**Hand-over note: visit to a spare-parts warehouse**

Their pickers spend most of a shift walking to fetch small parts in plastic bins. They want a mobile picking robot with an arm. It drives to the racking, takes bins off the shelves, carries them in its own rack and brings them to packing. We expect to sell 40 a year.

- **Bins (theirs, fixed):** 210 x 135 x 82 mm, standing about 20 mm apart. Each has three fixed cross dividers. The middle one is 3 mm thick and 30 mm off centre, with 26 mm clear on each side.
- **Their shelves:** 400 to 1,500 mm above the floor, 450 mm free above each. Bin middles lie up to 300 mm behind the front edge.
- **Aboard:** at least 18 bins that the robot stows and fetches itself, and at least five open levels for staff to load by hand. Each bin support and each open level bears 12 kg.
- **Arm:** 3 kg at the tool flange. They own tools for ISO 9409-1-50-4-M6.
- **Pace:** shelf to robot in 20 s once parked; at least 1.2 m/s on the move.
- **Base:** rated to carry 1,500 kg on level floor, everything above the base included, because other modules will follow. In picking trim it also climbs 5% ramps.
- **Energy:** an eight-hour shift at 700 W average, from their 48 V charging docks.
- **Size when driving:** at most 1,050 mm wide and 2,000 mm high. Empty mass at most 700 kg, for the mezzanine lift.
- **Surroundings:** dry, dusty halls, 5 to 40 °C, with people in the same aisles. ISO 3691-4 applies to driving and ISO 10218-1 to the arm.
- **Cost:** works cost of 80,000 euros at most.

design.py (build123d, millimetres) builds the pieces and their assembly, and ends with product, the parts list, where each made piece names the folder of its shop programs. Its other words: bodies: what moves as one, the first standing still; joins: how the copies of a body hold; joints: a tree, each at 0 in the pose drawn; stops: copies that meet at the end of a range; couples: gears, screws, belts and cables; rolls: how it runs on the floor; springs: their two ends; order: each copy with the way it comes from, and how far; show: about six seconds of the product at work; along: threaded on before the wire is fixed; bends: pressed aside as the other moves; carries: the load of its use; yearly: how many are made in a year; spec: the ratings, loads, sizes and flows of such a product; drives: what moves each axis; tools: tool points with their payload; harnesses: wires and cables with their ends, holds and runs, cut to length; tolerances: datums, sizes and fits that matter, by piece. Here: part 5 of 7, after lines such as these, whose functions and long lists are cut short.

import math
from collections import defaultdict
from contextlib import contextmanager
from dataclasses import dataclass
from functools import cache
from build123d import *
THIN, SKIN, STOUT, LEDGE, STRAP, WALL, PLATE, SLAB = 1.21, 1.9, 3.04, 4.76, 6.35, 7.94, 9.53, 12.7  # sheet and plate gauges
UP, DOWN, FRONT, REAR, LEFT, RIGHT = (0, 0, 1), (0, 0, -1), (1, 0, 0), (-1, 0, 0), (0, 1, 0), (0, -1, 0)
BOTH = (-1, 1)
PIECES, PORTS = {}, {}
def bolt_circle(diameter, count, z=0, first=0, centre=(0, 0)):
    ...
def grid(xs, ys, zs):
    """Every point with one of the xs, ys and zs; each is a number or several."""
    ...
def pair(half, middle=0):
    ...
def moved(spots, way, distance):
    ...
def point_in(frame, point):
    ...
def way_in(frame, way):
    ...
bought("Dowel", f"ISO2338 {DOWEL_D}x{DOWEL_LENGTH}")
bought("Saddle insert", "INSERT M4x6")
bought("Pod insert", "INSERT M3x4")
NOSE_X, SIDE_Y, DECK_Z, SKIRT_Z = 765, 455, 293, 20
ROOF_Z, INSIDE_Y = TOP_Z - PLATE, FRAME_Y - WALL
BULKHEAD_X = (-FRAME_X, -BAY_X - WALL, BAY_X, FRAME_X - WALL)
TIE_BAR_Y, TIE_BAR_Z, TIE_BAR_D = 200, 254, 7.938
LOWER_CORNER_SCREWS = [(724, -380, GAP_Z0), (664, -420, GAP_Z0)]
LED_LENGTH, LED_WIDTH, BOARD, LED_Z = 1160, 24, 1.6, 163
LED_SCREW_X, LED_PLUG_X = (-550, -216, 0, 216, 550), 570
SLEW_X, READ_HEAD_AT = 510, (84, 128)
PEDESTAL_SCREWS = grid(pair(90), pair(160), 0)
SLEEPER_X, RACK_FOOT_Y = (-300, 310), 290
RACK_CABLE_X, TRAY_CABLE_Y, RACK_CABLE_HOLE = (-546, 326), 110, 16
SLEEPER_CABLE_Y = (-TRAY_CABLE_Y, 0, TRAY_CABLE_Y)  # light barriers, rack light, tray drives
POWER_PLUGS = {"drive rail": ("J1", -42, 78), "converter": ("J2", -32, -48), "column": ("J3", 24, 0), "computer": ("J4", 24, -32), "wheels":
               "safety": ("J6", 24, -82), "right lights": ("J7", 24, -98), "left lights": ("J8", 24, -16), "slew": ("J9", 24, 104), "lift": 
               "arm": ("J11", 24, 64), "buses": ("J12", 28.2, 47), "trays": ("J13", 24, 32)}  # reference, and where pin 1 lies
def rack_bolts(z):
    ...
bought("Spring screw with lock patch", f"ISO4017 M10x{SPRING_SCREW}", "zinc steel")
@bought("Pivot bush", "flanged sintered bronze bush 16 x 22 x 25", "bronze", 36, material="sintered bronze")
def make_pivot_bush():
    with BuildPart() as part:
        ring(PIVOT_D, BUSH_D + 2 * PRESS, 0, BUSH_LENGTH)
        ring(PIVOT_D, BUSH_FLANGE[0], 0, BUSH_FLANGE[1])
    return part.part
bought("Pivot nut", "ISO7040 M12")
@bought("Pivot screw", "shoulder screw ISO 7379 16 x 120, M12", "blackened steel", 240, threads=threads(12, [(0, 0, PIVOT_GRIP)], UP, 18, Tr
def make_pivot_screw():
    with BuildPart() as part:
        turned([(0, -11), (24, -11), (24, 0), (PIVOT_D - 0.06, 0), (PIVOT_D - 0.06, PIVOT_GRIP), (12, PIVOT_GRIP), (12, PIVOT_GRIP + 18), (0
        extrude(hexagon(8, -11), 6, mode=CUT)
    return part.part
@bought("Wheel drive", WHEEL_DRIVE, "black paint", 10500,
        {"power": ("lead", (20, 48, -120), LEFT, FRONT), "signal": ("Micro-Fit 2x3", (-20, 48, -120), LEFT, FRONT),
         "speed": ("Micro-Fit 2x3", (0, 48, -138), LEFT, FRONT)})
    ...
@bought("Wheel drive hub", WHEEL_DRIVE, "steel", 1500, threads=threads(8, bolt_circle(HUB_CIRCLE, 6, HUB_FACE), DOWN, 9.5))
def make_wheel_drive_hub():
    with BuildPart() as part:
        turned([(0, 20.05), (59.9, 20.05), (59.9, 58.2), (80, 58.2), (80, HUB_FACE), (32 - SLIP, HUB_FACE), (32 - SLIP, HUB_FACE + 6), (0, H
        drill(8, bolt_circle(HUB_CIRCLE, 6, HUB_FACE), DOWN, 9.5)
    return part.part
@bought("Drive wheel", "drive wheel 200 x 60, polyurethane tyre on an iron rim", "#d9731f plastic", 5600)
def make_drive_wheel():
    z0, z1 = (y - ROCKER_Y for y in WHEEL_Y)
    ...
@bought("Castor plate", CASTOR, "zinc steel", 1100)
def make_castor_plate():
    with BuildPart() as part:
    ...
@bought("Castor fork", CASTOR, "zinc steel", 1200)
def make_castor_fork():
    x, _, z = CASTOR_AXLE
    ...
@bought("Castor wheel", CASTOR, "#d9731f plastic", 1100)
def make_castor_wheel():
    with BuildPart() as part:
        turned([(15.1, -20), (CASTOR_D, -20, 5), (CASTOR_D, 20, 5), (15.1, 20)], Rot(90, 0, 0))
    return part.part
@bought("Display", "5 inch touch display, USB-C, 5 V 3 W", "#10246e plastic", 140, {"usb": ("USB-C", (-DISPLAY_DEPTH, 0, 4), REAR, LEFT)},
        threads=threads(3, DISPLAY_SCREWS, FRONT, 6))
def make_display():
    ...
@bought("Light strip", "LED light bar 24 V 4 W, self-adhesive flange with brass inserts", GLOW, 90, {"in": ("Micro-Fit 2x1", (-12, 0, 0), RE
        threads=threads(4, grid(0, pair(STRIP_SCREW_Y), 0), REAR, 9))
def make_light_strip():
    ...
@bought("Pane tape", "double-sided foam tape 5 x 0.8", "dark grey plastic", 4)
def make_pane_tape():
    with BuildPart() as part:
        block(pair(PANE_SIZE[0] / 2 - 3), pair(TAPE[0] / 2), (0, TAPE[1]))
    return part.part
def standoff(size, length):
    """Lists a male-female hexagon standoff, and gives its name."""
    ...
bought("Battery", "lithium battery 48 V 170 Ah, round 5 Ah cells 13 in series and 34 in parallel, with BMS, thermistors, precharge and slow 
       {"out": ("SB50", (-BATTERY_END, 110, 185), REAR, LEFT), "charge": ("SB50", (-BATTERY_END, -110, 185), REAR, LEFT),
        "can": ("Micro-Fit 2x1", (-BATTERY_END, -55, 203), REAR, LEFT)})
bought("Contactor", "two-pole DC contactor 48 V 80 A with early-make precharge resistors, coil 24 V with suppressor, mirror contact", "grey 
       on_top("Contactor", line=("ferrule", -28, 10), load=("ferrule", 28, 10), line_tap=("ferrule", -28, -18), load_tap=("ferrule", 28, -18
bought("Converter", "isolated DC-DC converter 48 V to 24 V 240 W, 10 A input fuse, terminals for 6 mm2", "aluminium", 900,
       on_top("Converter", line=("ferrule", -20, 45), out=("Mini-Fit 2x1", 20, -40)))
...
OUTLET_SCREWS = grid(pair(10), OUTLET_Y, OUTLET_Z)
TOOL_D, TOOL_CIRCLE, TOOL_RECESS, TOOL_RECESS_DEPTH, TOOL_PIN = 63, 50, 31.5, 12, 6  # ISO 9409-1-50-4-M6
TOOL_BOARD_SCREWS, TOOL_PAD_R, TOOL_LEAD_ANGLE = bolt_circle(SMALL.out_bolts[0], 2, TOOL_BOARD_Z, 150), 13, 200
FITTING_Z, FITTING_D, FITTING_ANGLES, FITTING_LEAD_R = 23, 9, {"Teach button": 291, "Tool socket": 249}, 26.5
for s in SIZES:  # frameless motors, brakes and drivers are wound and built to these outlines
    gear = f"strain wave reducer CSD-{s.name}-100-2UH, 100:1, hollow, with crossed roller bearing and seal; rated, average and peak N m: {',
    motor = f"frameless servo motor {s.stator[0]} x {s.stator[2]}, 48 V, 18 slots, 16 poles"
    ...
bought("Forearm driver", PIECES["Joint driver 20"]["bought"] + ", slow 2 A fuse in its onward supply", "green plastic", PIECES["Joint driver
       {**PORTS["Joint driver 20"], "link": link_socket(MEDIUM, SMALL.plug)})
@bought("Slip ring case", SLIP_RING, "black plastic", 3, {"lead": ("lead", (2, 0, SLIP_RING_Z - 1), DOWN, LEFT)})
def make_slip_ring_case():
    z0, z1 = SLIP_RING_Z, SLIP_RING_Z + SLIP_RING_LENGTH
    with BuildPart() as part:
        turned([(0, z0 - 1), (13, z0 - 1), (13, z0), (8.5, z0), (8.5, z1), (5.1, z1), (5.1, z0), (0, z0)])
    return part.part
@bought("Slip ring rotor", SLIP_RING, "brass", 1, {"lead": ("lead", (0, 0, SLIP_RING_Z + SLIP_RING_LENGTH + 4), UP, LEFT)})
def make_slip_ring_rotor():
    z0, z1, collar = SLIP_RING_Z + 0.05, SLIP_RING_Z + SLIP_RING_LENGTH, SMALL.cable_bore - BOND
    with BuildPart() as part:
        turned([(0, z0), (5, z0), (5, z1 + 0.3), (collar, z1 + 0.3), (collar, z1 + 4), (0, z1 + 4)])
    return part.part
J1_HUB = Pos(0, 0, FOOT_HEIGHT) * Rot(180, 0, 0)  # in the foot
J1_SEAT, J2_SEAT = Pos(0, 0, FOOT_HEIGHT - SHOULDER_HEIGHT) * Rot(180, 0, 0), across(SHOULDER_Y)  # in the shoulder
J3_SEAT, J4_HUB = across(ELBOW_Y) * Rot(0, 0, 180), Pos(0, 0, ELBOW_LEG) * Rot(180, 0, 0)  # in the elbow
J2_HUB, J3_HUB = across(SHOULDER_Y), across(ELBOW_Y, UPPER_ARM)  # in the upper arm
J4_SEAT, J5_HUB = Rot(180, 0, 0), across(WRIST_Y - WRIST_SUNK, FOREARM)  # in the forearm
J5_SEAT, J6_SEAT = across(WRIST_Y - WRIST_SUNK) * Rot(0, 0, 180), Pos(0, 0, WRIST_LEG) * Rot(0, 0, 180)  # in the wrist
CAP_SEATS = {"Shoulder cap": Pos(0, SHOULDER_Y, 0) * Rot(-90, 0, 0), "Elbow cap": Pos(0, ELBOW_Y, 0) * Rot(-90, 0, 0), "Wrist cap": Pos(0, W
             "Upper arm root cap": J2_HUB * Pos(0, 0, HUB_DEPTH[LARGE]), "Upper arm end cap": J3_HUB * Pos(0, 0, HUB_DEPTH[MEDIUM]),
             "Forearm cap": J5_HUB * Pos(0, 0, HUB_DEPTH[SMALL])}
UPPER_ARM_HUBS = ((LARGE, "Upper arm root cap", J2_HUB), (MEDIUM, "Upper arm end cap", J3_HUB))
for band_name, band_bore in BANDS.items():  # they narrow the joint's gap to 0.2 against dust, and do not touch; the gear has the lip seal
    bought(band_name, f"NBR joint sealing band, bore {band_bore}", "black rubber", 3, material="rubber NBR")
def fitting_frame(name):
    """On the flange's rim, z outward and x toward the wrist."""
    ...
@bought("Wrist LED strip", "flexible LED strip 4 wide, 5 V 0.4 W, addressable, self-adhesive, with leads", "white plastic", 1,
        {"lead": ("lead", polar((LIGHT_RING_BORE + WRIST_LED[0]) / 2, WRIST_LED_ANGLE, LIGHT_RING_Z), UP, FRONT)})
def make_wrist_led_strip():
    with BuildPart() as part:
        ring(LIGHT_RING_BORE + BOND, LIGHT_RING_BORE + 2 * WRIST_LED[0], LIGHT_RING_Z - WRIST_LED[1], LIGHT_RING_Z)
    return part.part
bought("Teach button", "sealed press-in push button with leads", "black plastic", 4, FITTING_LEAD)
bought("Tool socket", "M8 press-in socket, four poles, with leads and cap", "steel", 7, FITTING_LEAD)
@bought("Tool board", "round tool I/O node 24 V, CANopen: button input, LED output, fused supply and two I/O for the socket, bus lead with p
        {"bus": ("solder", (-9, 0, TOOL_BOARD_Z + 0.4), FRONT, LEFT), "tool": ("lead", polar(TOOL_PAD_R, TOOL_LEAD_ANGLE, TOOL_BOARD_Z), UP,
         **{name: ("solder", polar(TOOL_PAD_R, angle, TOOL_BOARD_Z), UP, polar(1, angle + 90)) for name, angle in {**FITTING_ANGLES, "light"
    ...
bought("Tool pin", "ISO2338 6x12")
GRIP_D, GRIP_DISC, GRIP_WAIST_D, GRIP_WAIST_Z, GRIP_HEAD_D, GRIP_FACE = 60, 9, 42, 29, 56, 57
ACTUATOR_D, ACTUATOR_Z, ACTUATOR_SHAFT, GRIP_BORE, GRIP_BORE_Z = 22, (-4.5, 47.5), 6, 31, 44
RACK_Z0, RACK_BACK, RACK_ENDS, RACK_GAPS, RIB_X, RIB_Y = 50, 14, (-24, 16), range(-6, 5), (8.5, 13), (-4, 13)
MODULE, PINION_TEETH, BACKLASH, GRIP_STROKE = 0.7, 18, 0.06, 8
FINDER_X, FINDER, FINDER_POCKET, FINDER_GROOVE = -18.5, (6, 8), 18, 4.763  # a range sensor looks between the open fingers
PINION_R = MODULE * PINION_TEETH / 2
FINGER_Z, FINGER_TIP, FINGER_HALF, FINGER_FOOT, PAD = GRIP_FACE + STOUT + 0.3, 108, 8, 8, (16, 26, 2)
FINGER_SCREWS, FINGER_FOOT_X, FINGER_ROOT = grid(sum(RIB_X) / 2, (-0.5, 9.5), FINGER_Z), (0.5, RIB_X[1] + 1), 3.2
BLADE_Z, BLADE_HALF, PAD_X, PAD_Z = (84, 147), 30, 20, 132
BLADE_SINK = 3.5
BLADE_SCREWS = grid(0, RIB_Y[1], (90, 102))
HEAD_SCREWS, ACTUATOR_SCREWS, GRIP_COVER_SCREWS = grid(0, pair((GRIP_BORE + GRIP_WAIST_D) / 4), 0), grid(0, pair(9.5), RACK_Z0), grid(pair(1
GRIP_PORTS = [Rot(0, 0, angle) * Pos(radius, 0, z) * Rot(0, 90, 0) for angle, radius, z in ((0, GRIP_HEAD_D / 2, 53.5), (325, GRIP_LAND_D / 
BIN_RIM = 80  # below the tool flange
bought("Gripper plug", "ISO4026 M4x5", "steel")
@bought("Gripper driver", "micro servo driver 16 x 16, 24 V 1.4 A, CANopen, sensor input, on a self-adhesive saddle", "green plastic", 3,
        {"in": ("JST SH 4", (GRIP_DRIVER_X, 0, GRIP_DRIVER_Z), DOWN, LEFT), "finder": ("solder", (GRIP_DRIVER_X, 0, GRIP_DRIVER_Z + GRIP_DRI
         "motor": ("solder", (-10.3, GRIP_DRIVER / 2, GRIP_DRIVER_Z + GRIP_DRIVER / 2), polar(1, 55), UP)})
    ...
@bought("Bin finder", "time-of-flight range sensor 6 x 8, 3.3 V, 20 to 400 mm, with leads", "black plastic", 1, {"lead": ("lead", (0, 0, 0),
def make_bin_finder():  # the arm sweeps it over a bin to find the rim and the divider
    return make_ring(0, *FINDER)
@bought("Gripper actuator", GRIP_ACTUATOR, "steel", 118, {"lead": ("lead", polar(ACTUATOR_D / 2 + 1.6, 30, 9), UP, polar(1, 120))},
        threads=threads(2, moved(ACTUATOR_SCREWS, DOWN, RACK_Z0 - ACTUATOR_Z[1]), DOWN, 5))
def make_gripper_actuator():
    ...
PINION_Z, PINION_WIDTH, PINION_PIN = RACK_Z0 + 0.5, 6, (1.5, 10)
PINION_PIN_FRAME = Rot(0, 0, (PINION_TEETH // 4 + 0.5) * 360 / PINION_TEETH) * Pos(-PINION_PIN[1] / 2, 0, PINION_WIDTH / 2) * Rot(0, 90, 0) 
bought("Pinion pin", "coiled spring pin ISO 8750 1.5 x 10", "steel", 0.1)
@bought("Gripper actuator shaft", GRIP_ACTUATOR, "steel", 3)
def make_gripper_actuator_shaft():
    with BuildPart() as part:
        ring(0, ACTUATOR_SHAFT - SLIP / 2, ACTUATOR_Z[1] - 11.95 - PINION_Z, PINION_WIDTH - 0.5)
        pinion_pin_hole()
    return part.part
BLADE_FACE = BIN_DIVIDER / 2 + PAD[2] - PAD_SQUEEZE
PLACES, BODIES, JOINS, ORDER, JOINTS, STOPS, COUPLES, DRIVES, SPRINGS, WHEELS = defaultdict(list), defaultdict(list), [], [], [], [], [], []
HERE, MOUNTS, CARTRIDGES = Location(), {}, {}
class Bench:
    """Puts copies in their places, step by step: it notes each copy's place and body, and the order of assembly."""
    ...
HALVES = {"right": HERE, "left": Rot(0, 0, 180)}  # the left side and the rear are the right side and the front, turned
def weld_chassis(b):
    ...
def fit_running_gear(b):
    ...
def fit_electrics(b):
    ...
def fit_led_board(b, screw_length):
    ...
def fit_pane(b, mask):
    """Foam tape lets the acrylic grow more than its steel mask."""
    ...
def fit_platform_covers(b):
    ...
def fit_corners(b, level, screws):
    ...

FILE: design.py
def fit_slew_unit(b):
    turning = Rot(0, 0, SLEW_POSE)
    with b.group("slew unit") as g:
        pedestal = g.put("Pedestal plate", Pos(0, 0, DECK_Z))
        seat = g.at(Pos(0, 0, DRUM_Z))
        motor_place = Pos(*SLEW_MOTOR_AT)
        _, output, pinion = seat.unit([("Slew reducer case",), ("Slew reducer output", turning, "column"), ("Slew reducer input", motor_place, "slew rotor")])
        seat.screws(8, 50, bolt_circle(REDUCER_CIRCLE, 6, REDUCER_HEIGHT - 11))
        motor = seat.unit([("Servo motor", motor_place), ("Servo shaft", motor_place, "slew rotor")], DOWN)
        JOINS.append([pinion, motor[1], "press"])
        seat.screws(5, 16, moved(SLEW_MOTOR_SCREWS, DOWN, SERVO_FLANGE), DOWN)
        seat.tie_mount("under slew", motor[0], (0, SLEW_MOTOR_AT[1] + SERVO / 2, 30 - SERVO_LENGTH), LEFT, UP)
        seat.tie_mount("read head", motor[0], (SERVO / 2, SLEW_MOTOR_AT[1], 30 - SERVO_LENGTH), FRONT, UP)
        seat.dowels(pedestal, DRUM_DOWELS)
        seat.put("Slew drum")
        seat.at(DRUM_PORT).put("Drum plug", travel=20)
        seat.put("Slew encoder", Pos(*READ_HEAD_AT))
        seat.screws(4, 50, moved(READ_HEAD_SCREWS, (*READ_HEAD_AT, READ_HEAD[2] - 26), 1))
        g.at(Pos(0, 0, RING_Z)).unit([("Slew bearing outer ring",), ("Slew bearing inner ring", turning, "column")])
        table = g.at(turning * Pos(0, 0, TABLE_Z), "column")
        table.put("Slew shim", Pos(0, 0, -TABLE_SPIGOT - SLEW_SHIM))
        turntable = table.put("Turntable")
        table.screws(8, 50, bolt_circle(RING_INNER_CIRCLE, 12, TABLE_HEIGHT - 10, 15))
        table.screws(8, 50, bolt_circle(REDUCER_OUT_CIRCLE, 6, TABLE_HEIGHT - 25))
        g.screws(8, 90, bolt_circle(RING_OUTER_CIRCLE, 12, TABLE_Z - RING_SINK, 15))  # last: the reducer has centred the ring by now
        table.dowels(turntable, moved(TABLE_DOWELS, UP, TABLE_HEIGHT))
    b.screws(10, 30, moved(PEDESTAL_SCREWS, UP, ROOF_Z), DOWN, then=[(0, 0, -300)])
    b.joint("slew", "hinge", "platform", "column", (0, 0, RING_Z + RING_WIDTH / 2), range=pair(SLEW_RANGE, -SLEW_POSE))
    b.joint("slew rotor", "hinge", "platform", "slew rotor", (*SLEW_MOTOR_AT, DRUM_Z))
    COUPLES.append({"follows": "slew rotor", "drive": "slew", "ratio": -SLEW_RATIO, "between": [pinion, output], "unit": True})
    DRIVES.append({"joint": "slew", "by": motor, "rated": 120, "peak": 300, "speed": 90, "brake": True})

def fit_column(b):
    with b.group("swing frame") as g:
        plate = g.put("Swing plate", Pos(0, 0, SWING_Z))
        gussets = [g.put("Gusset", Pos(0, y, 0), weld=plate) for y in pair(FOOT_Y - 0.2 - LEDGE / 2)]
        g.put("Brace plate", way=FRONT, weld=gussets)
        g.put("Slew scale", Pos(0, 0, SWING_Z - SLEW_SCALE[2]), DOWN, glue=plate)
    b.screws(10, 30, bolt_circle(TABLE_CIRCLE, 6, FOOT_Z0, 30))
    with b.group("lift axis", FRONT) as g:
        spine = g.put("Spine")
        for z, out in ((FOOT_Z, DOWN), (SPINE_TOP, UP)):
            g.dowels(spine, moved(SPINE_DOWELS, UP, z), out)
        g.grommets("Inlet grommet", SPINE_INLET_D, SPINE_WALL, [(SPINE_X, 0, SPINE_INLET_Z)], REAR)
        for sign, z in zip(BOTH, (SPINE_OUTLET[1], SIGNAL_OUTLET_Z)):
            g.grommets("Outlet grommet", SPINE_OUTLET_D, SPINE_WALL, [(SPINE_OUTLET[0], sign * SPINE_Y, z)], (0, sign, 0))
        g.unit([("Guide rail", Pos(RAIL_X, y, RAIL_Z)) for y in pair(RAIL_Y)], FRONT)
        g.screws(5, 20, grid(RAIL_X + RAIL[0] - 8.5, pair(RAIL_Y), [RAIL_Z + z for z in RAIL_SCREW_Z]), FRONT)
        g.put("Foot block", way=DOWN)
        g.screws(8, 40, moved(SPINE_SCREWS, UP, FOOT_Z0 + 9), DOWN)
        low = g.several("Lift buffer", moved(BUFFERS, UP, FOOT_Z))
        lower_blocks = g.unit([("Guide block", Pos(RAIL_X, y, LIFT_Z - BLOCK_Z), "carriage") for y in pair(RAIL_Y)], UP, 750)
        axis = g.at(Pos(SCREW_X, 0, 0))
        with axis.group("ball screw", UP, 1300) as s:
            nut_place = Pos(0, 0, LIFT_Z - NUT_HALF)
            screw, nut = s.unit([("Ball screw", HERE, "lift screw"), ("Ball nut", nut_place, "carriage")])
            s.put("Nut bracket", Pos(0, 0, LIFT_Z), UP, 750, "carriage")
            s.at(nut_place, "carriage").screws(6, 20, moved(NUT_SCREWS, DOWN, NUT_FLANGE), DOWN)
            seat = Pos(0, 0, FOOT_Z - FOOT_BEARING[2])
            foot_rings = s.unit([("Foot bearing outer ring", seat), ("Foot bearing inner ring", seat, "lift screw")], DOWN)
        upper_blocks = g.unit([("Guide block", Pos(RAIL_X, y, LIFT_Z + BLOCK_Z), "carriage") for y in pair(RAIL_Y)], UP, 750)
        g.put("Head plate")
        g.screws(8, 40, moved(SPINE_SCREWS, UP, HEAD_Z))
        high = g.several("Lift buffer", moved(BUFFERS, UP, SPINE_TOP), DOWN)
        seat = Pos(0, 0, SCREW_SHOULDER_Z)
        head_rings = axis.unit([("Head bearing outer ring", seat), ("Head bearing inner ring", seat, "lift screw")])
        axis.put("Screw locknut", Pos(0, 0, HEAD_Z), body="lift screw")
        axis.put("Bearing retainer", Pos(0, 0, HEAD_Z))
        seat = Pos(0, 0, HEAD_Z + RETAINER_HEIGHT)
        _, disc = axis.unit([("Lift brake", seat), ("Lift brake disc", seat, "lift screw")])
        axis.at(seat).screws(4, 45, bolt_circle(RETAINER_CIRCLE, 4, LIFT_BRAKE_HEIGHT, 45))
        JOINS.extend([name, screw, "press"] for name in (foot_rings[1], head_rings[1], disc))
        mount, seat = g.at(Pos(LIFT_MOTOR_X, 0, FOOT_Z)), Pos(0, 0, STRAP) * Rot(180, 0, 0)
        mount.put("Motor plate")
        mount.screws(6, 16, moved(MOTOR_PLATE_SCREWS, UP, STRAP))
        motor = mount.unit([("Servo motor", seat), ("Servo shaft", seat, "lift rotor")])
        mount.screws(5, 14, bolt_circle(SERVO_CIRCLE, 4, STRAP + SERVO_FLANGE, 45))
        driven = axis.put("Screw pulley", Pos(0, 0, BELT_Z), DOWN, body="lift screw", press=screw)
        belt = g.put("Lift belt", Pos(SCREW_X - BELT_CENTRES / 2, 0, BELT_Z), DOWN)
        driving = g.put("Motor pulley", Pos(LIFT_MOTOR_X, 0, BELT_Z), DOWN, body="lift rotor", press=motor[1])
        g.tie_mount("over slew", motor[0], (LIFT_MOTOR_X - SERVO / 2, 0, FOOT_Z + SERVO_LENGTH - 30), REAR, UP)
        for name, z in SPINE_TIES.items():
            g.tie_mount(name, spine, (SPINE_OUTLET[0], SPINE_Y, z), LEFT, UP)
        for z in SWITCH_Z:
            switch = g.at(Pos(COVER_SCREW_X[1], WING_Y, z))
            switch.put("Limit switch", way=LEFT)
            switch.buttons(3, 14, moved(SWITCH_SCREWS, LEFT, 8), LEFT)
    for sign in BOTH:
        b.screws(8, 35, [(x, y, FOOT_Z - 10) for x, y, _ in FOOT_BOLTS if y * sign > 0], then=[(0, 0, 12), (0, 500 * sign, 0)])
    b.screws(8, 20, BRACE_SCREWS, REAR, then=[(0, 0, 1200)])
    b.joint("lift", "slide", "column", "carriage", (RAIL_X, 0, LIFT_Z), range=LIFT_RANGE)
    b.joint("lift screw", "hinge", "column", "lift screw", (SCREW_X, 0, HEAD_Z - 10))
    b.joint("lift rotor", "hinge", "column", "lift rotor", (LIFT_MOTOR_X, 0, FOOT_Z))
    STOPS.extend({"joint": "lift", "at": at, "between": between} for at, between in zip(LIFT_RANGE, ([lower_blocks[0], low[0]], [upper_blocks[0], high[0]])))
    COUPLES.append({"follows": "lift screw", "drive": "lift", "ratio": -360 / SCREW_LEAD, "between": [screw, nut], "unit": True})
    COUPLES.append({"follows": "lift rotor", "drive": "lift screw", "between": [driving, driven], "belt": belt})
    DRIVES.append({"joint": "lift", "by": motor, "rated": 700, "peak": 1800, "speed": 300, "brake": True})


def fit_carriage(b):
    c = b.at(Pos(0, 0, LIFT_Z), "carriage")
    wedge = c.at(Pos(WEDGE_X, 0, 0))
    with c.group("carriage", FRONT) as g:
        plate = g.put("Carriage plate", Pos(CARRIAGE_X, 0, 0))
        g.tie_mount("bracket", plate, (WEDGE_X, -RAIL_Y, 0), FRONT, LEFT)
        g.tie_mount("J1 hub", plate, (WEDGE_X, -RAIL_Y, -35), FRONT, UP)
        for side, y in zip(HALVES, pair(CHEEK_Y)):
            g.put(f"Bracket cheek {side}", Pos(WEDGE_X, y, 0), FRONT)
        g.screws(4, 20, grid(CARRIAGE_X + 8, pair(CHEEK_Y), CHEEK_SCREW_Z), REAR)
    c.screws(5, 16, block_bolts(WEDGE_X - 8), FRONT)
    c.screws(6, 20, moved(BRACKET_SCREWS, FRONT, WEDGE_X - 8), FRONT)
    wedge.at(SLOPE).dowels(wedge.at(SLOPE).put("Slope plate"), ARM_FOOT_DOWEL)
    wedge.at(SLOPE).screws(4, 16, grid(SLOPE_SCREW_X, pair(CHEEK_Y), -5))
    b.put("Energy chain", way=RIGHT)
    b.buttons(4, 10, moved(CHAIN_SCREWS, RIGHT, 5), RIGHT)
    for side, sign in zip(HALVES, BOTH):
        out, feet = (0, sign, 0), cover_feet(sign)
        b.several(standoff(4, round(COLUMN_Y - SKIN - SPINE_Y)), feet[:4], out)
        b.several(standoff(4, round(COLUMN_Y - SKIN - WING_Y)), feet[4:], out)


def close_column(b):
    c = b.at(Pos(0, 0, LIFT_Z), "carriage")
    with b.group("swept housing", UP, 1400) as g:
        g.put("Swept housing left", way=LEFT, glue=g.put("Swept housing right"))
    for sign in BOTH:
        b.buttons(4, 8, [(x, sign * COLUMN_Y, z) for x, z in FIN_SCREWS], (0, sign, 0))
    b.several(standoff(4, BACK_STANDOFF), BACK_SCREWS, REAR)
    for side, sign in zip(HALVES, BOTH):
        b.put(f"Column cover {side}", Pos(0, sign * (COLUMN_Y - SKIN / 2), 0), (0, sign, 0))
        b.buttons(4, 8, [(x, sign * COLUMN_Y, z) for x, _, z in cover_feet(sign)], (0, sign, 0))
    saddle = c.put("Saddle", way=RIGHT)
    JOINS.extend([insert, saddle, "press"] for insert in c.several("Saddle insert", SADDLE_LID_SCREWS, RIGHT))  # knurled and set hot
    c.screws(5, 20, moved(SADDLE_SCREWS, LEFT, 6), RIGHT)
    c.put("Saddle lid", way=RIGHT)
    c.buttons(4, 8, moved(SADDLE_LID_SCREWS, RIGHT, SKIN), RIGHT)
    sole = c.at(Pos(WEDGE_X, 0, -CARRIAGE_HALF))
    sole.put("Bracket sole", way=DOWN, travel=100)
    sole.buttons(4, 8, grid(SOLE_SCREW_X, pair(CHEEK_Y), -SKIN), DOWN)
    b.put("Column back cover", way=[(-30, 0, 0), (0, 0, 1000)])
    b.buttons(4, 8, moved(BACK_SCREWS, REAR, BACK_STANDOFF + SKIN), REAR)
    with b.group("hood") as g:
        g.put("Column hood")
        g.put("Beacon", Pos(BEACON_X, 0, COLUMN_TOP))
        g.buttons(4, 12, moved(BEACON_SCREWS, (BEACON_X, 0, COLUMN_TOP - HOOD_ROOF), 1), DOWN)
    b.screws(4, 16, HOOD_SCREWS, REAR)
    b.put("Belt cover", Pos(0, 0, SWING_Z), DOWN, 60)
    b.buttons(4, 8, moved(BELT_COVER_SCREWS, UP, SWING_Z - SKIN), DOWN)
    b.put("Foot cover", way=FRONT)
    for sign in BOTH:
        b.buttons(4, 10, grid(FOOT_SCREW_X, sign * COLUMN_Y, FOOT_SCREW_Z), (0, sign, 0))


# joint: size, the link before it and the link after it, its range about the stretched arm, rated and peak N m, degrees a second
# Rated is the lesser of what the motor gives without end and the gear's average limit
# The bare flange passes the cranked forearm; with the gripper, or a bin in it, the controller's collision model ends J5 sooner
# Where J1 points the arm at the column or the bracket, the controller ends J2 sooner (at -90 and 126); a range cannot say so
ARM_JOINTS = {"J1": (LARGE, "carriage", "shoulder", 180, 52, 107, 150), "J2": (LARGE, "shoulder", "upper arm", 135, 52, 107, 150),
              "J3": (MEDIUM, "upper arm", "elbow", 150, 31, 57, 180), "J4": (MEDIUM, "elbow", "forearm", 180, 31, 57, 230),
              "J5": (SMALL, "forearm", "wrist", 180, 7.7, 19, 230), "J6": (SMALL, "wrist", "hand", 360, 7.7, 19, 230)}


def fit_drive(b, name, hub):
    """Builds a joint's cartridge and screws it into its seat. hub: the frame of the link that the output turns."""
    s, before, after, swing, rated, peak, speed = ARM_JOINTS[name]
    out, rotor = after if b.body == before else before, f"{name} rotor"
    hub = b.frame.inverse() * hub

    def bearing(z):
        return g.at(Pos(0, 0, z)).unit([(f"Rotor bearing outer ring {s.name}",), (f"Rotor bearing inner ring {s.name}", HERE, rotor)], UP, 100)[1]
    with b.group(f"{name} drive", UP, 120) as g:
        can = g.put(f"Motor can {s.name}")
        g.put(f"Wave spring {s.name}", Pos(0, 0, s.can_z + 1.3), travel=100)
        rear = bearing(s.wall_z - s.bearing[3])
        stator = g.put(f"Stator {s.name}", travel=100, glue=can)
        with g.at(body=rotor).group(rotor, UP, 100) as r:
            shaft = r.put(f"Rotor shaft {s.name}")
            magnets = r.put(f"Rotor {s.name}", travel=100, glue=shaft)
        front = bearing(s.plate_z)
        g.put(f"Bearing plate {s.name}", travel=100, glue=can)
        brake, disc = g.unit([(f"Brake {s.name}",), (f"Brake disc {s.name}", HERE, rotor)], DOWN, 100)  # before the gear: the shaft's bare end stands on the anvil
        _, output, wave = g.unit([(f"Gear case {s.name}",), (f"Gear output {s.name}", hub, out), (f"Wave generator {s.name}", HERE, rotor)], UP, 100)
        tube = g.put(f"Cable tube {s.name}", hub, UP, 120, out, glue=output)
        JOINS.extend([part, shaft, "press"] for part in (rear, front, wave, disc))
        g.put(f"Motor encoder ring {s.name}", HERE, DOWN, 100, rotor, glue=shaft)
        g.put(f"Output encoder ring {s.name}", hub, DOWN, 100, out, glue=tube)
        CARTRIDGES[name] = {"driver": g.put("Forearm driver" if name == "J4" else f"Joint driver {s.name}", HERE, DOWN, 100), "stator": stator, "brake": brake}
        g.screws(*s.brake[2:], s.rear_screws(s.board_z - BOARD), DOWN)
        if name == "J6":
            case, collar = g.unit([("Slip ring case",), ("Slip ring rotor", hub, out)], DOWN, 100)
            JOINS.extend([[case, CARTRIDGES[name]["driver"], "glue"], [collar, tube, "glue"]])
        else:
            CARTRIDGES[name]["bush"] = g.put(f"Cable bush {s.name}", HERE, DOWN, 100, glue=CARTRIDGES[name]["driver"])
        if s is MEDIUM:
            g.tie_anchor(f"{name} driver", CARTRIDGES[name]["driver"], (5, -18, s.board_z - BOARD), DOWN, FRONT)
    b.screws(*s.bolts[2:], s.seat_screws(s.flange[1] + s.flange[2]))
    axis = UP if name == "J6" else DOWN
    b.joint(name, "hinge", before, after, (0, 0, s.out_z - 5.5), axis, range=pair(swing, -POSE.get(name, 0)))
    b.joint(rotor, "hinge", b.body, rotor, axis=axis)
    COUPLES.append({"follows": rotor, "drive": name, "ratio": ARM_RATIO * (1 if out == before else -1), "between": [wave, output], "unit": True})
    DRIVES.append({"joint": name, "by": [stator, magnets], "rated": rated, "peak": peak, "speed": speed, "brake": True})


def bolt_hub(b, s):
    b.screws(*s.out_bolts[2:], s.out_screws(s.out_z + s.web))


def anchor_hub(b, joint, link, cap, toward):
    """The bus is tied where it leaves the hub for the link."""
    s, y = ARM_JOINTS[joint][0], toward * (CAPS[cap].mouth / 2 + 3)
    b.tie_anchor(f"{joint} hub", link, (0, y, s.out_z + s.web + CAST_STOCK), UP, LEFT, [(0, 0, 2), (0, -y, 0), (0, 0, 100)])


def fit_cap(b, name):
    cap, seat = CAPS[name], b.at(CAP_SEATS[name])
    seat.put(name, travel=30)
    seat.buttons(cap.screw, 6, cap.screws(CAP_FLOOR))


COLUMN = Pos(SLEW_X, 0, 0) * Rot(0, 0, SLEW_POSE)
LINKS = {"carriage": COLUMN * Pos(WEDGE_X, 0, LIFT_Z) * SLOPE}
LINKS["shoulder"] = LINKS["carriage"] * Pos(0, 0, SHOULDER_HEIGHT) * Rot(0, 0, POSE["J1"])
LINKS["upper arm"] = LINKS["shoulder"] * Rot(0, POSE["J2"], 0)
LINKS["elbow"] = LINKS["upper arm"] * Pos(0, 0, UPPER_ARM) * Rot(0, POSE["J3"], 0)
LINKS["forearm"] = LINKS["elbow"] * Pos(0, 0, ELBOW_LEG) * Rot(0, 0, POSE["J4"])
LINKS["wrist"] = LINKS["forearm"] * Pos(0, 0, FOREARM) * Rot(0, POSE["J5"], 0)
LINKS["hand"] = LINKS["wrist"] * Pos(0, 0, WRIST_LEG) * Rot(0, 0, POSE["J6"])
TOOL = LINKS["hand"] * Pos(0, 0, FLANGE_LENGTH)


def fit_arm(steps):
    def on(link, bench):
        return Bench(LINKS[link], link, bench.steps)
    foot = Bench(LINKS["carriage"], "carriage", steps)
    with foot.group("arm", UP, 60) as arm:
        shoulder, upper = on("shoulder", arm), on("upper arm", arm)
        shoulder.put("Shoulder")
        fit_drive(shoulder.at(J1_SEAT), "J1", LINKS["carriage"] * J1_HUB)
        fit_drive(shoulder.at(J2_SEAT), "J2", LINKS["upper arm"] * J2_HUB)
        with arm.group("arm foot", DOWN, 100) as g:
            base = g.put("Arm foot")
            g.put("Foot seal band", Pos(0, 0, FOOT_HEIGHT - 0.2 - BAND_WIDTH), glue=base)
            g.put("Foot outlet", way=RIGHT)
            g.put("Outlet cover", way=RIGHT)
            g.buttons(3, 20, moved(OUTLET_SCREWS, RIGHT, SKIN), RIGHT)
        bolt_hub(arm.at(J1_HUB), LARGE)
        with upper.group("upper arm", RIGHT) as g:
            link = g.put("Upper arm")
            for joint, (_, cap, hub), toward in zip(("J2", "J3"), UPPER_ARM_HUBS, (1, -1)):
                anchor_hub(g.at(hub), joint, link, cap, toward)
        bolt_hub(upper.at(J2_HUB), LARGE)
        with on("elbow", arm).group("elbow and forearm", LEFT, 200) as elbow:
            housing = elbow.put("Elbow")
            elbow.put("Forearm seal band", Pos(0, 0, ELBOW_LEG - 0.2 - BAND_WIDTH), glue=housing)
            with on("forearm", elbow).group("forearm", UP, 100) as forearm:
                anchor_hub(forearm.at(J5_HUB), "J5", forearm.put("Forearm"), "Forearm cap", -1)
                fit_drive(forearm.at(J4_SEAT), "J4", LINKS["elbow"] * J4_HUB)
            bolt_hub(elbow.at(J4_HUB), MEDIUM)
            fit_drive(elbow.at(J3_SEAT), "J3", LINKS["upper arm"] * J3_HUB)
        bolt_hub(upper.at(J3_HUB), MEDIUM)
        with on("wrist", arm).group("wrist", LEFT, 200) as wrist:
            housing = wrist.put("Wrist")
            wrist.put("Wrist seal band", Pos(0, 0, WRIST_LEG + 0.8 - 0.6 * BAND_WIDTH), glue=housing)
            fit_drive(wrist.at(J6_SEAT), "J6", LINKS["hand"])
            fit_drive(wrist.at(J5_SEAT), "J5", LINKS["forearm"] * J5_HUB)
            with on("hand", wrist).group("tool flange", UP, 100) as g:
                flange = g.put("Tool flange")
                g.put("Wrist LED strip", HERE, DOWN, glue=flange)
                g.put("Wrist light ring", Pos(0, 0, JOINT_GAP), DOWN, glue=flange)
                for name in FITTING_ANGLES:
                    g.at(fitting_frame(name)).put(name, press=flange)
                g.put("Tool pin", Pos(TOOL_CIRCLE / 2, 0, FLANGE_LENGTH - 6), press=flange)
            bolt_hub(on("hand", wrist), SMALL)
            on("hand", wrist).put("Tool board", travel=60)
            on("hand", wrist).buttons(2.5, 8, TOOL_BOARD_SCREWS)
        bolt_hub(on("forearm", arm).at(J5_HUB), SMALL)
        fit_gripper(Bench(TOOL, "hand", arm.steps))
        on("elbow", arm).put("Elbow hatch", HERE, DOWN, 30)
        on("elbow", arm).buttons(2.5, 6, ELBOW_HATCH_SCREWS, DOWN)
        for name, link in zip(CAPS, ("shoulder", "elbow", "wrist", "upper arm", "upper arm", "forearm")):
            fit_cap(on(link, arm), name)
    for sign in BOTH:
        foot.screws(8, 20, [spot for spot in bolt_circle(ARM_FOOT_CIRCLE, 4, FOOT_FLANGE, 45) if spot[1] * sign > 0], then=[(0, 0, 14), (0, 200 * sign, 0)])


def fit_gripper(b):
    b.put("Gripper body", travel=60)
    b.screws(6, 16, bolt_circle(TOOL_CIRCLE, 4, 8, 45))
    with b.group("gripper head", UP, 80) as g:
        g.put("Bin finder", Pos(FINDER_X, 0, GRIP_FACE - FINDER[1]), travel=40, glue=g.put("Gripper head"))
        motor = g.unit([("Gripper actuator",), ("Gripper actuator shaft", Pos(0, 0, PINION_Z), "grip pinion")], DOWN)
        g.screws(2, 6, ACTUATOR_SCREWS)
        g.put("Gripper driver", way=DOWN, glue=motor[0])
        for frame in GRIP_PORTS:
            g.at(frame).put("Gripper plug", travel=20)
        pinion = g.put("Gripper pinion", Pos(0, 0, PINION_Z), body="grip pinion")
        g.at(Pos(0, 0, PINION_Z) * PINION_PIN_FRAME, "grip pinion").put("Pinion pin", travel=40, press=[pinion, motor[1]])
    b.screws(3, 25, moved(HEAD_SCREWS, UP, RACK_Z0))
    fingers = {"grip": HERE, "grip follower": Rot(0, 0, 180)}
    racks = [b.put("Gripper rack", place, UP, 60, name) for name, place in fingers.items()]
    cover = b.put("Gripper cover", travel=60)
    b.buttons(3, 8, moved(GRIP_COVER_SCREWS, UP, STOUT))
    for name, place in fingers.items():
        b.at(place, name).put("Gripper finger", travel=80)
        b.at(place, name).screws(2.5, 16, moved(FINGER_SCREWS, UP, FINGER_FOOT))
    for name, place in fingers.items():
        with b.at(place, name).group(f"{name} blade", UP, 80) as g:
            blade = g.put("Finger blade")
            for x in pair(PAD_X):
                g.put("Finger pad", Pos(x, BLADE_FACE, PAD_Z) * Rot(90, 0, 0), RIGHT, glue=blade)
        b.at(place, name).screws(3, 6, moved(BLADE_SCREWS, RIGHT, BLADE_SINK), LEFT)
        b.at(place).joint(name, "slide", "hand", name, (RACK_BACK - 4, 0, RACK_Z0 + 4), LEFT, range=[0, GRIP_STROKE])  # with no bin it shuts 1 further
    b.joint("grip pinion", "hinge", "hand", "grip pinion", (0, 0, ACTUATOR_Z[1]))
    STOPS.append({"joint": "grip", "at": GRIP_STROKE, "between": [racks[0], cover]})
    COUPLES.append({"follows": "grip pinion", "drive": "grip", "ratio": math.degrees(1 / PINION_R), "between": [pinion, racks[0]]})
    COUPLES.append({"follows": "grip follower", "drive": "grip pinion", "ratio": math.radians(PINION_R), "between": [racks[1], pinion]})
    # 286 N at the pinion, less the racks' friction. It runs on the 24 V rail, which no stop cuts, so it keeps its grip.
    DRIVES.append({"joint": "grip", "by": motor, "rated": 170, "peak": 190, "speed": 10})


def weld_rack_frame(b):
    sleepers = []
    for x in SLEEPER_X:
        sleepers.append(b.put("Rack sleeper", Pos(x - RACK_X, 0, RACK_Z - SLEEPER[1] / 2)))
        for half in HALVES.values():
            b.put("Rack foot", Pos(x - RACK_X, 0, DECK_Z) * half * Pos(0, -RACK_FOOT_Y, 0), DOWN, weld=sleepers[-1])
    low = [b.put("Rack runner", Pos(0, y, RACK_Z + RUNNER[1] / 2), weld=sleepers) for y in pair(POST_Y)]
    posts = [[b.put("Rack post", Pos(x, y, RACK_Z) * Rot(0, 0, 180 * (x < 0)), (x / POST_X, 0, 0), weld=runner) for x in pair(POST_X)] for y, runner in zip(pair(POST_Y), low)]
    for post, (x, y, z) in zip((post for ends in zip(*posts) for post in ends), grid(pair(POST_X), pair(POST_Y), RACK_TOP)):
        b.put("Lifting plate", Pos(x, y, z), weld=post)
    high = [b.put("Rack runner", Pos(0, y, RACK_TOP - SKIN - RUNNER[1] / 2), weld=ends) for y, ends in zip(pair(POST_Y), posts)]
    for half in HALVES.values():
        for (_, _, z), runners in zip(CHANNEL_SCREWS, (low, high)):
            b.put("Rack cross tube", half * Pos(SHELF_X - CROSS_TUBE[0] / 2, 0, RACK_Z + RACK_HEIGHT / 2 + z), weld=runners)


SERVED_TRAY = f"front tray {TRAY_LEVELS}"


def fit_trays(b, level):
    divider = b.put("Tray divider")
    b.buttons(4, 8, grid(0, DIVIDER_SCREW_Y, -SKIN), DOWN)
    for end, x in zip(("rear", "front"), pair(TRAY_X)):
        name, t = f"{end} tray {level + 1}", b.at(Pos(x, 0, 0))
        slides = [t.unit([(f"Slide track {hand}",), ("Slide runner", Pos(dx, 0, SLIDE_Z) * Rot(0, 180 * (dx < 0), 0), name)]) for hand, dx in zip(("rear", "front"), pair(SLIDE_X))]
        t.buttons(4, 6, grid(pair(SLIDE_SCREW_X), SLIDE_SCREW_Y, -SKIN), DOWN)
        t.put("Tray motor bracket")
        t.buttons(4, 6, moved(STEPPER_FOOT_SCREWS, DOWN, SKIN), DOWN)
        tray = t.at(Pos(0, 0, TRAY_Z), name)
        cradle_screw, socket_screw = moved(GUIDE_SCREWS, UP, THIN + CRADLE_FOOT)
        with tray.group(f"{name} pan") as g:
            pan = g.put("Tray")
            JOINS.extend([nut, pan, "press"] for nut in g.several("Clinch nut", GUIDE_SCREWS, DOWN))
            pockets = {dx: g.put("Bin pocket", Pos(dx, BIN_Y, THIN), weld=pan) for dx in pair(BIN_X)}
        for side in BOTH:
            tray.buttons(4, 6, grid(side * (SLIDE_X - THIN), TRAY_SCREW_Y, SLIDE_Z - TRAY_Z), (-side, 0, 0), [(0, 0, 200)])
        cradle = tray.put("Guide cradle", Pos(0, CRADLE_Y, THIN))
        tray.buttons(3, 6, [cradle_screw])
        with t.group(f"{name} drive") as g:
            motor, _, screw, nut = g.unit([("Tray motor",), ("Tray motor mount",), ("Tray lead screw", HERE, f"{name} screw"), ("Tray nut", HERE, name)])
            g.put("Screw guide", LEAD_AXIS, RIGHT, 450, name, snap=cradle)
        for side in BOTH:
            t.buttons(3, 8, moved([spot for spot in STEPPER_SCREWS if spot[0] * side > 0], RIGHT, STOUT), RIGHT, [(30 * side, 0, 0), (0, 0, 200)])
        t.at(body=name).buttons(3, 6, moved(LEAD_NUT_SCREWS, RIGHT, THIN), RIGHT)
        tray.put("Guide socket", Pos(0, GUIDE_SOCKET_Y, THIN), [(0, -2 * CRADLE_HALF, 0), (0, 0, 100)])
        tray.buttons(3, 6, [socket_screw])
        for dx in (-BIN_X,) if name == SERVED_TRAY else pair(BIN_X):
            tray.put("Bin", Pos(dx, BIN_Y, THIN + POCKET_GAUGE), rests=pockets[dx])
        t.joint(name, "slide", "platform", name, axis=RIGHT, range=[0, TRAY_PULL])
        t.joint(f"{name} screw", "hinge", "platform", f"{name} screw", (0, STEPPER_Y, LEAD_Z), LEFT)
        STOPS.extend({"joint": name, "at": at, "between": slides[0]} for at in (0, TRAY_PULL))
        COUPLES.append({"follows": f"{name} screw", "drive": name, "ratio": 360 / LEAD_PITCH, "between": [screw, nut], "unit": True})
        DRIVES.append({"joint": name, "by": [motor, screw], "rated": 80, "peak": 115, "speed": 200, "brake": True})
    b.tie_anchor(f"level {level + 1}", divider, (0, PROP_Y[1], PROP_TOP / 2), LEFT, FRONT)

def fit_barriers(b, name, shelf):
    """They hang under a shelf, behind its lip."""
    b.unit([(f"Barrier {name}", Pos(x, BARRIER_Y, -SKIN)) for x in pair(BARRIER_X)], DOWN)
    b.buttons(3, 8, BARRIER_SCREWS)
    for k, x in enumerate(BARRIER_TIE_X):
        b.tie_mount(f"{name} {k + 1}", shelf, (x, BARRIER_Y + sum(BARRIER_SCREW_Y) / 2, -SKIN), DOWN, FRONT)


def fit_rack(b):
    with b.at(Pos(RACK_X, 0, 0)).group("rack") as rack:
        weld_rack_frame(rack)
        rack.grommets("Sleeper grommet", RACK_CABLE_HOLE, TUBE_WALL, grid(RACK_CABLE_X[1] - RACK_X, SLEEPER_CABLE_Y, RACK_Z), UP)
        for level, z in enumerate(LEVELS):
            shelf, over_props = rack.at(Pos(0, 0, z)), [(0, 0, SHELF_LIP + 5 if level else 80), (0, -700, 0)]
            if level <= TRAY_LEVELS:
                with shelf.group(f"level {level + 1}", over_props) as g:
                    pan = g.put({0: "Rack plinth", TRAY_LEVELS: "Shelf"}.get(level, "Tray shelf"))
                    if level in (0, TRAY_LEVELS):
                        fit_barriers(g, "receiver" if level else "emitter", pan)
                    if level < TRAY_LEVELS:
                        fit_trays(g, level)
            else:
                shelf.put("Shelf", way=over_props)
            for sign in BOTH if level else ():
                spots, inward = grid(sign * SHELF_X, pair(POST_Y), -SHELF_SCREW_DROP), (-sign, 0, 0)
                shelf.several("Shelf shim", spots, UP, 30, inward, [(0, -700, 0)])
                shelf.buttons(4, 8, moved(spots, inward, SHELF_PLAY + SKIN), inward, [(0, 0, -20), (0, -700, 0)])
            if not level:
                shelf.buttons(4, 8, PLINTH_SCREWS)
        for level in range(TRAY_LEVELS):  # the trays' bus climbs at the front and at the rear in turn
            front = level % 2 == 0
            spot = (POST_X if front else -POST_X, POST_Y - POST[1] / 2, LEVELS[level] - SHELF_LIP)
            rack.tie_mount(f"riser {level + 1}", f"Rack post-{3 + front}", spot, RIGHT, UP, FRONT if front else REAR)
        for level in range(TRAY_LEVELS):
            rack.tie_mount(f"barrier riser {level + 1}", "Rack post-2", (POST_X, POST[1] / 2 - POST_Y, LEVELS[level] + LEAD_Z), LEFT, UP, FRONT)
        rack.put("Rack roof", Pos(0, 0, RACK_TOP))
        rack.buttons(4, 8, moved(PLINTH_SCREWS, UP, RACK_TOP))
    b.buttons(8, 20, rack_bolts(DECK_Z + WALL))


def fit_rack_ends(b):
    middle = b.at(Pos(RACK_X, 0, RACK_Z + RACK_HEIGHT / 2))
    for end, half in zip(("front", "rear"), HALVES.values()):
        wall = middle.at(half * Pos(SHELF_X, 0, 0))
        with wall.group(f"{end} rack light", FRONT) as g:
            plate = g.put("Light back plate")
            JOINS.extend([nut, plate, "press"] for nut in g.several("Clinch nut", grid(0, 0, LED_SCREW_X), REAR))
            fit_led_board(g.at(Pos(SKIN, 0, 0) * Rot(0, 90, 0)), 6)
        with wall.group(f"{end} light channel", FRONT) as g:
            fit_pane(g.at(Pos(SKIN + CHANNEL_DEPTH - THIN, 0, 0) * Rot(0, -90, 0)), g.put("Light channel", Pos(SKIN, 0, 0)))
        wall.buttons(4, 8, moved(CHANNEL_SCREWS, FRONT, SKIN + THIN), FRONT)
        for side, flip in (("near", HERE), ("far", Rot(180, 0, 0))):
            corner = middle.at(half * flip)
            studs = grid(PANEL_X, -POST_Y, [z - RACK_HEIGHT / 2 for z in STUD_Z])
            with corner.group(f"{end} {side} rack panel", FRONT) as g:
                panel = g.put("Rack panel")
                JOINS.extend([stud, panel, "press"] for stud in g.several("Panel stud", studs, FRONT, turned_to=REAR))
            corner.several("Panel nut", moved(studs, REAR, PANEL_X - SHELF_X), REAR, 10, then=[(0, -300, 0)])


def build():
    floor = Bench(HERE, "platform", ORDER)
    column = floor.at(COLUMN, "column")
    weld_chassis(floor)
    fit_running_gear(floor)
    fit_corners(floor, "Lower", LOWER_CORNER_SCREWS)
    fit_electrics(floor)
    fit_platform_covers(floor)
    fit_rack(floor)
    fit_rack_ends(floor)
    fit_slew_unit(floor.at(Pos(SLEW_X, 0, 0)))
    fit_column(column)
    fit_carriage(column)
    fit_arm(ORDER)
    close_column(column)
    floor.at(TOOL, "hand").put("Bin", Pos(0, -BIN_DIVIDER_Y, BIN_RIM + BIN[2]) * Rot(0, 180, 0), travel=100)


build()


# ================================================================== WIRING
# +48V   battery (slow 50 A fuse) > isolator > contactor 1; its line side also feeds the converter. Up to the next fuse all wire bears 54 A or more.
# +48VK  contactor 1 > wheel controller (42 A), whose torque the safety controller takes off by two channels, and contactor 2.
# +48VM  contactor 2 > power board, with ceramic fuses 6.3 x 32 (10 kA at 125 V DC; a short draws 900 A) for the slew servo (12 A), the lift
#        servo (12 A), the arm (6.3 A) and the ten tray drives (3 A; one runs at a time). The forearm's driver fuses J5 and J6 (2 A).
# +24V   converter (10 A) > power board, with one fuse each for computer, safety controller, wheel controller logic, the logic of both servos,
#        the lights of each side, and the arm's logic, brakes, tool board and gripper (2 A). No stop cuts it. The joint drivers pull their
#        brakes in one after another, and then hold them at half the voltage.
# CAN    one bus joins computer, safety controller, wheel controller, battery and both servos; a second the safety controller, the computer, the
#        six joint drivers and, by a slip ring in J6, tool board and gripper; a third the computer and the tray drives. Its end units terminate each.
# Wheel motors with their brakes and encoders hang on the wheel controller; the lift's brake, limit switches and beacon on the lift servo; each arm
# motor and brake on its joint driver, which also reads the two encoder rings; teach button, tool socket and wrist light on the tool board; the
# gripper's motor and bin finder on its driver, which plugs into the tool board's lead; cameras, display and two aerials on the computer.
# The safety controller reads four stop buttons, two scanners and the trays' light barriers by two channels each, the safety encoders of both wheels
# and the slew, and each arm joint's two encoders by CANopen Safety.
# Travel: it frees the wheels' torque only with the trays shut, slew and arm stowed, and contactor 2 read open. Picking: it closes contactor 2 only
# with the wheels' torque off, and opens it if the slew comes too fast to the end of its range.
# Stop: the drives brake, then it takes the wheels' torque off and drops both contactors, and all brakes close. Encoders and buses stay alive.
# Release: with the contactors open, the rear button frees the brakes of wheels and slew, and the teach button, while it is held, those of the arm,
# whose drivers then short their motors so that it sinks slowly. Reset is at the rear too.
HARNESSES = []
CUT_LENGTHS = {  # free lengths from each end or hold to the next
    "Battery lead": [140], "Charge lead": [140], "Main lead": [265, 190], "Contactor bridge": [190], "Wheel supply": [365, 425], "Converter supply": [310],
    "Drive rail": [290, 275], "Logic rail": [250, 305], "Resistor lead": [215, 180], "Right wheel motor": [205, 315], "Left wheel motor": [315, 435],
    "Wheel signals": [370, 385, 360, 375], "Wheel speeds": [370, 380, 330, 370], "Bus to wheels": [435, 340, 285], "Bus to safety": [295, 375], "Bus to computer": [265],
    "Bus to battery": [220, 215], "Arm and tray buses": [370], "Arm bus to safety": [295], "Torque off": [290, 320], "Rear buttons": [295, 205, 190],
    "Contactor coils": [335, 330, 205, 260], "Front aerial": [280, 300], "Rear aerial": [280, 350], "Right safety": [195, 280, 195, 280, 185],
    "Right lights": [370, 305, 160, 300, 160, 255, 415], "Right camera": [265, 295], "Right scanner data": [250, 220], "Display lead": [250, 275],
    "Left safety": [365, 275, 280, 280, 280, 185], "Left lights": [215, 160, 215, 160, 255, 415], "Left camera": [265, 295], "Left scanner data": [320, 220],
    "Tray feed": [245, 240], "Barrier feed": [215, 240], "Barriers": [135, 101, 91, 61, 52, 120, 118, 118, 118, 118, 125, 101, 91, 61, 52], "Barrier emitter link": [50],
    "Barrier receiver link": [50], "Tray riser 1": [90, 275], "Tray link 1": [205, 205], "Tray riser 2": [250, 270], "Tray link 2": [205, 205],
    "Tray riser 3": [250, 275], "Tray link 3": [205, 205], "Tray riser 4": [250, 270], "Tray link 4": [205, 205], "Tray riser 5": [250, 275], "Tray link 5": [205, 205],
    "Column supply": [360, 220], "Column bus": [255, 195], "Read head lead": [285, 375], "Slew loop": [385, 205, 440, 135, 360, 105, 130, 145],
    "Lift loop": [595, 606, 180, 160], "Arm lead": [24, 225, 70], "Column signals": [295, 330, 320, 155, 320, 160, 140, 90, 90], "J1 motor leads": [29],
    "J1 brake leads": [10], "J2 motor leads": [29], "J2 brake leads": [10], "J4 motor leads": [28], "J4 brake leads": [10], "J3 motor leads": [28],
    "J3 brake leads": [10], "J6 motor leads": [24], "J6 brake leads": [10], "J5 motor leads": [24], "J5 brake leads": [10], "J1 to J2": [55],
    "J2 to J3": [24, 135, 255, 115, 20], "J3 to J4": [22, 135, 20], "J4 to J5": [25, 205, 90, 18], "J5 to J6": [32], "Slip ring leads": [16], "Tool board leads": [65],
    "Teach button leads": [27], "Tool socket leads": [27], "Wrist light leads": [50], "Gripper lead": [90], "Gripper motor leads": [32], "Bin finder leads": [21]}
LANES = {"safety": (-4, -7.5), "lights": (-8, -0.5), "data": (8, -0.5), "camera": (4, 5), "control": (3, -5.5), "power": (7, -9), "logic": (-4, 7),
         "aerial": (-5, -3)}  # beside a tie bar: inward, upward
TIE_PITCH, OPEN_FRAME = 144, "Aerial-2"  # the platform is wired before its hatches close


def place_of(copy):
    piece, number = copy.rsplit("-", 1)
    return PLACES[piece][int(number) - 1]


def rounded(vector):
    return [round(v, 3) for v in vector]


def port(copy, name, **words):
    kind, mouth, out, row = PORTS[copy.rsplit("-", 1)[0]][name]
    place = place_of(copy)
    return {"on": copy, "by": kind, "at": rounded(point_in(place, mouth)), "out": rounded(way_in(place, out)), "row": rounded(way_in(place, row)), **words}


def power_plug(name):
    return {"board": "Power board-1", "ref": POWER_PLUGS[name][0], "keyed": "labels, and the lengths of the leads"}


def bar_tie(side, lane, x):
    """x: as on the right side; the left side is the right one, turned."""
    inward, upward = LANES[lane]
    return {"tie": f"Tie bar-{1 + (side == 'left')}", "at": rounded(point_in(HALVES[side], (x, inward - TIE_BAR_Y, TIE_BAR_Z + upward))), "along": FRONT}


def mount_tie(name, bundle=5, **words):
    place, (_, height) = place_of(MOUNTS[name]), TIE_ANCHOR if "anchor" in MOUNTS[name] else TIE_MOUNT
    return {"tie": MOUNTS[name], "at": rounded(point_in(place, (0, 0, height + bundle / 2 + 0.2))), "along": rounded(way_in(place, FRONT)), **words}


def led(frame, *points):
    return [rounded(point_in(frame, point)) for point in points]


def with_ties_between(stations):
    """Adds ties along a tie bar, so that none is over one pitch from the next."""
    for before, station in zip([None, *stations], stations):
        if on_one_bar(before, station):
            (x0, *rest), x1 = before["at"], station["at"][0]
            spans = math.ceil(abs(x1 - x0) / TIE_PITCH)
            for x in (round(x0 + (x1 - x0) * k / spans) for k in range(1, spans)):
                yield {**station, "at": [x + 22 * any(abs(x - wall - WALL / 2) < 11 for wall in BULKHEAD_X), *rest]}
        yield station


def on_one_bar(*stations):
    return all(isinstance(station, dict) and station.get("tie", "").startswith("Tie bar") for station in stations)


def harness(name, after, ends, runs, leads, chain_run=None, **words):
    """runs: names of ends, holds and points in turn; leads: single wires and jacketed cables. Ties on a bar give their own lengths, the table gives the others."""
    lengths, holds, laid = iter(CUT_LENGTHS.get(name, ())), [], []
    for number, run in enumerate(runs):
        stations, via = list(with_ties_between(run)), []
        for station, following in zip(stations, [*stations[1:], None]):
            if isinstance(station, dict) and station not in holds:
                holds.append(station)
            via.append(f"h{holds.index(station) + 1}" if isinstance(station, dict) else station)
            if following and isinstance(via[-1], str):
                via.append(round(math.dist(station["at"], following["at"])) + 5 if on_one_bar(station, following) else next(lengths, 0))
        laid.append({"via": via, **({"chain": True} if number == chain_run else words)})
    HARNESSES.append({"name": name, "after": after, "ends": ends, "holds": {f"h{k + 1}": hold for k, hold in enumerate(holds)}, "runs": laid,
                      "wires": [lead for lead in leads if isinstance(lead, list)], "cables": [lead for lead in leads if isinstance(lead, dict)]})


def link(name, after, a, way, b, leads, **words):
    harness(name, after, {"a": a, "b": b}, [["a", *way, "b"]], leads, **words)


def cable(nets, kind, amps, a="a", b="b", first=1, step=1):
    """A jacketed control cable, its cores coloured to DIN 47100. kind: mm2 of a core, and its screen; first, step: its pins at a."""
    colours = ("white", "brown", "green", "yellow", "grey", "pink", "blue", "red")
    rows = [[net, str(first + step * k), str(k + 1), colour, 0.05 if "CAN" in net else amps] for k, (net, colour) in enumerate(zip(nets, colours))]
    return {"kind": f"{len(rows)}x{kind} cable", "from": a, "to": b, "cores": rows}


def ready_made(kind, diameter, **words):
    return [{"kind": kind, "d": diameter, "from": "a", "to": "b", **words}]


def supply_pair(net, size, amps, a="a", b="b"):
    return [[net, f"{a}.1", f"{b}.1", f"{size} red", amps], ["GND", f"{a}.2", f"{b}.2", f"{size} black", amps]]


def bus_nets(net, bus=""):
    """Pins 1 to 4 of every bus plug."""
    return net, f"{bus}CANH", "GND", f"{bus}CANL"


def bus_wires(net, size, amps, signal, bus="", a="a", b="b"):
    sizes = (f"{size} red", f"{signal} yellow", f"{size} black", f"{signal} green")
    return [[name, f"{a}.{k + 1}", f"{b}.{k + 1}", wire, 0.05 if k % 2 else amps] for k, (name, wire) in enumerate(zip(bus_nets(net, bus), sizes))]


ARM_NETS = ("+48V_ARM", "ARM_CANH", "+24V_ARM", "GND", "ARM_CANL")  # pins 1 to 5 of every plug on the way to the wrist

def arm_wires(size, amps, logic, logic_amps, signal, a="a", b="b", supply=ARM_NETS[0]):
    """Sizes are AWG."""
    rows = zip((supply, *ARM_NETS[1:]), (size, signal, logic, size, signal), ("red", "yellow", "orange", "black", "green"), (amps - logic_amps, 0.05, logic_amps, amps, 0.05))
    return [[net, f"{a}.{k + 1}", f"{b}.{k + 1}", f"AWG{gauge} PTFE flex {colour}", round(load, 2)] for k, (net, gauge, colour, load) in enumerate(rows)]


def plug_pair(on, frame, at, out, mates, kind="Mini-Fit 2x3"):
    """The two halves of an inline plug, clipped to a copy."""
    half = {"on": on, "by": kind, "at": rounded(point_in(frame, at)), "row": rounded(way_in(frame, UP))}
    return {**half, "out": rounded(way_in(frame, out)), "mates": mates[1]}, {**half, "out": rounded(way_in(frame, -Vector(out))), "mates": mates[0]}


def cores(nets, size, amps, a="a", b="b", first=1):
    colours = ("brown", "blue", "white", "grey", "violet", "orange", "yellow", "green")
    return [[net, f"{a}.{first + k}", f"{b}.{k + 1}", f"{size} {colour}", amps] for k, (net, colour) in enumerate(zip(nets, colours))]
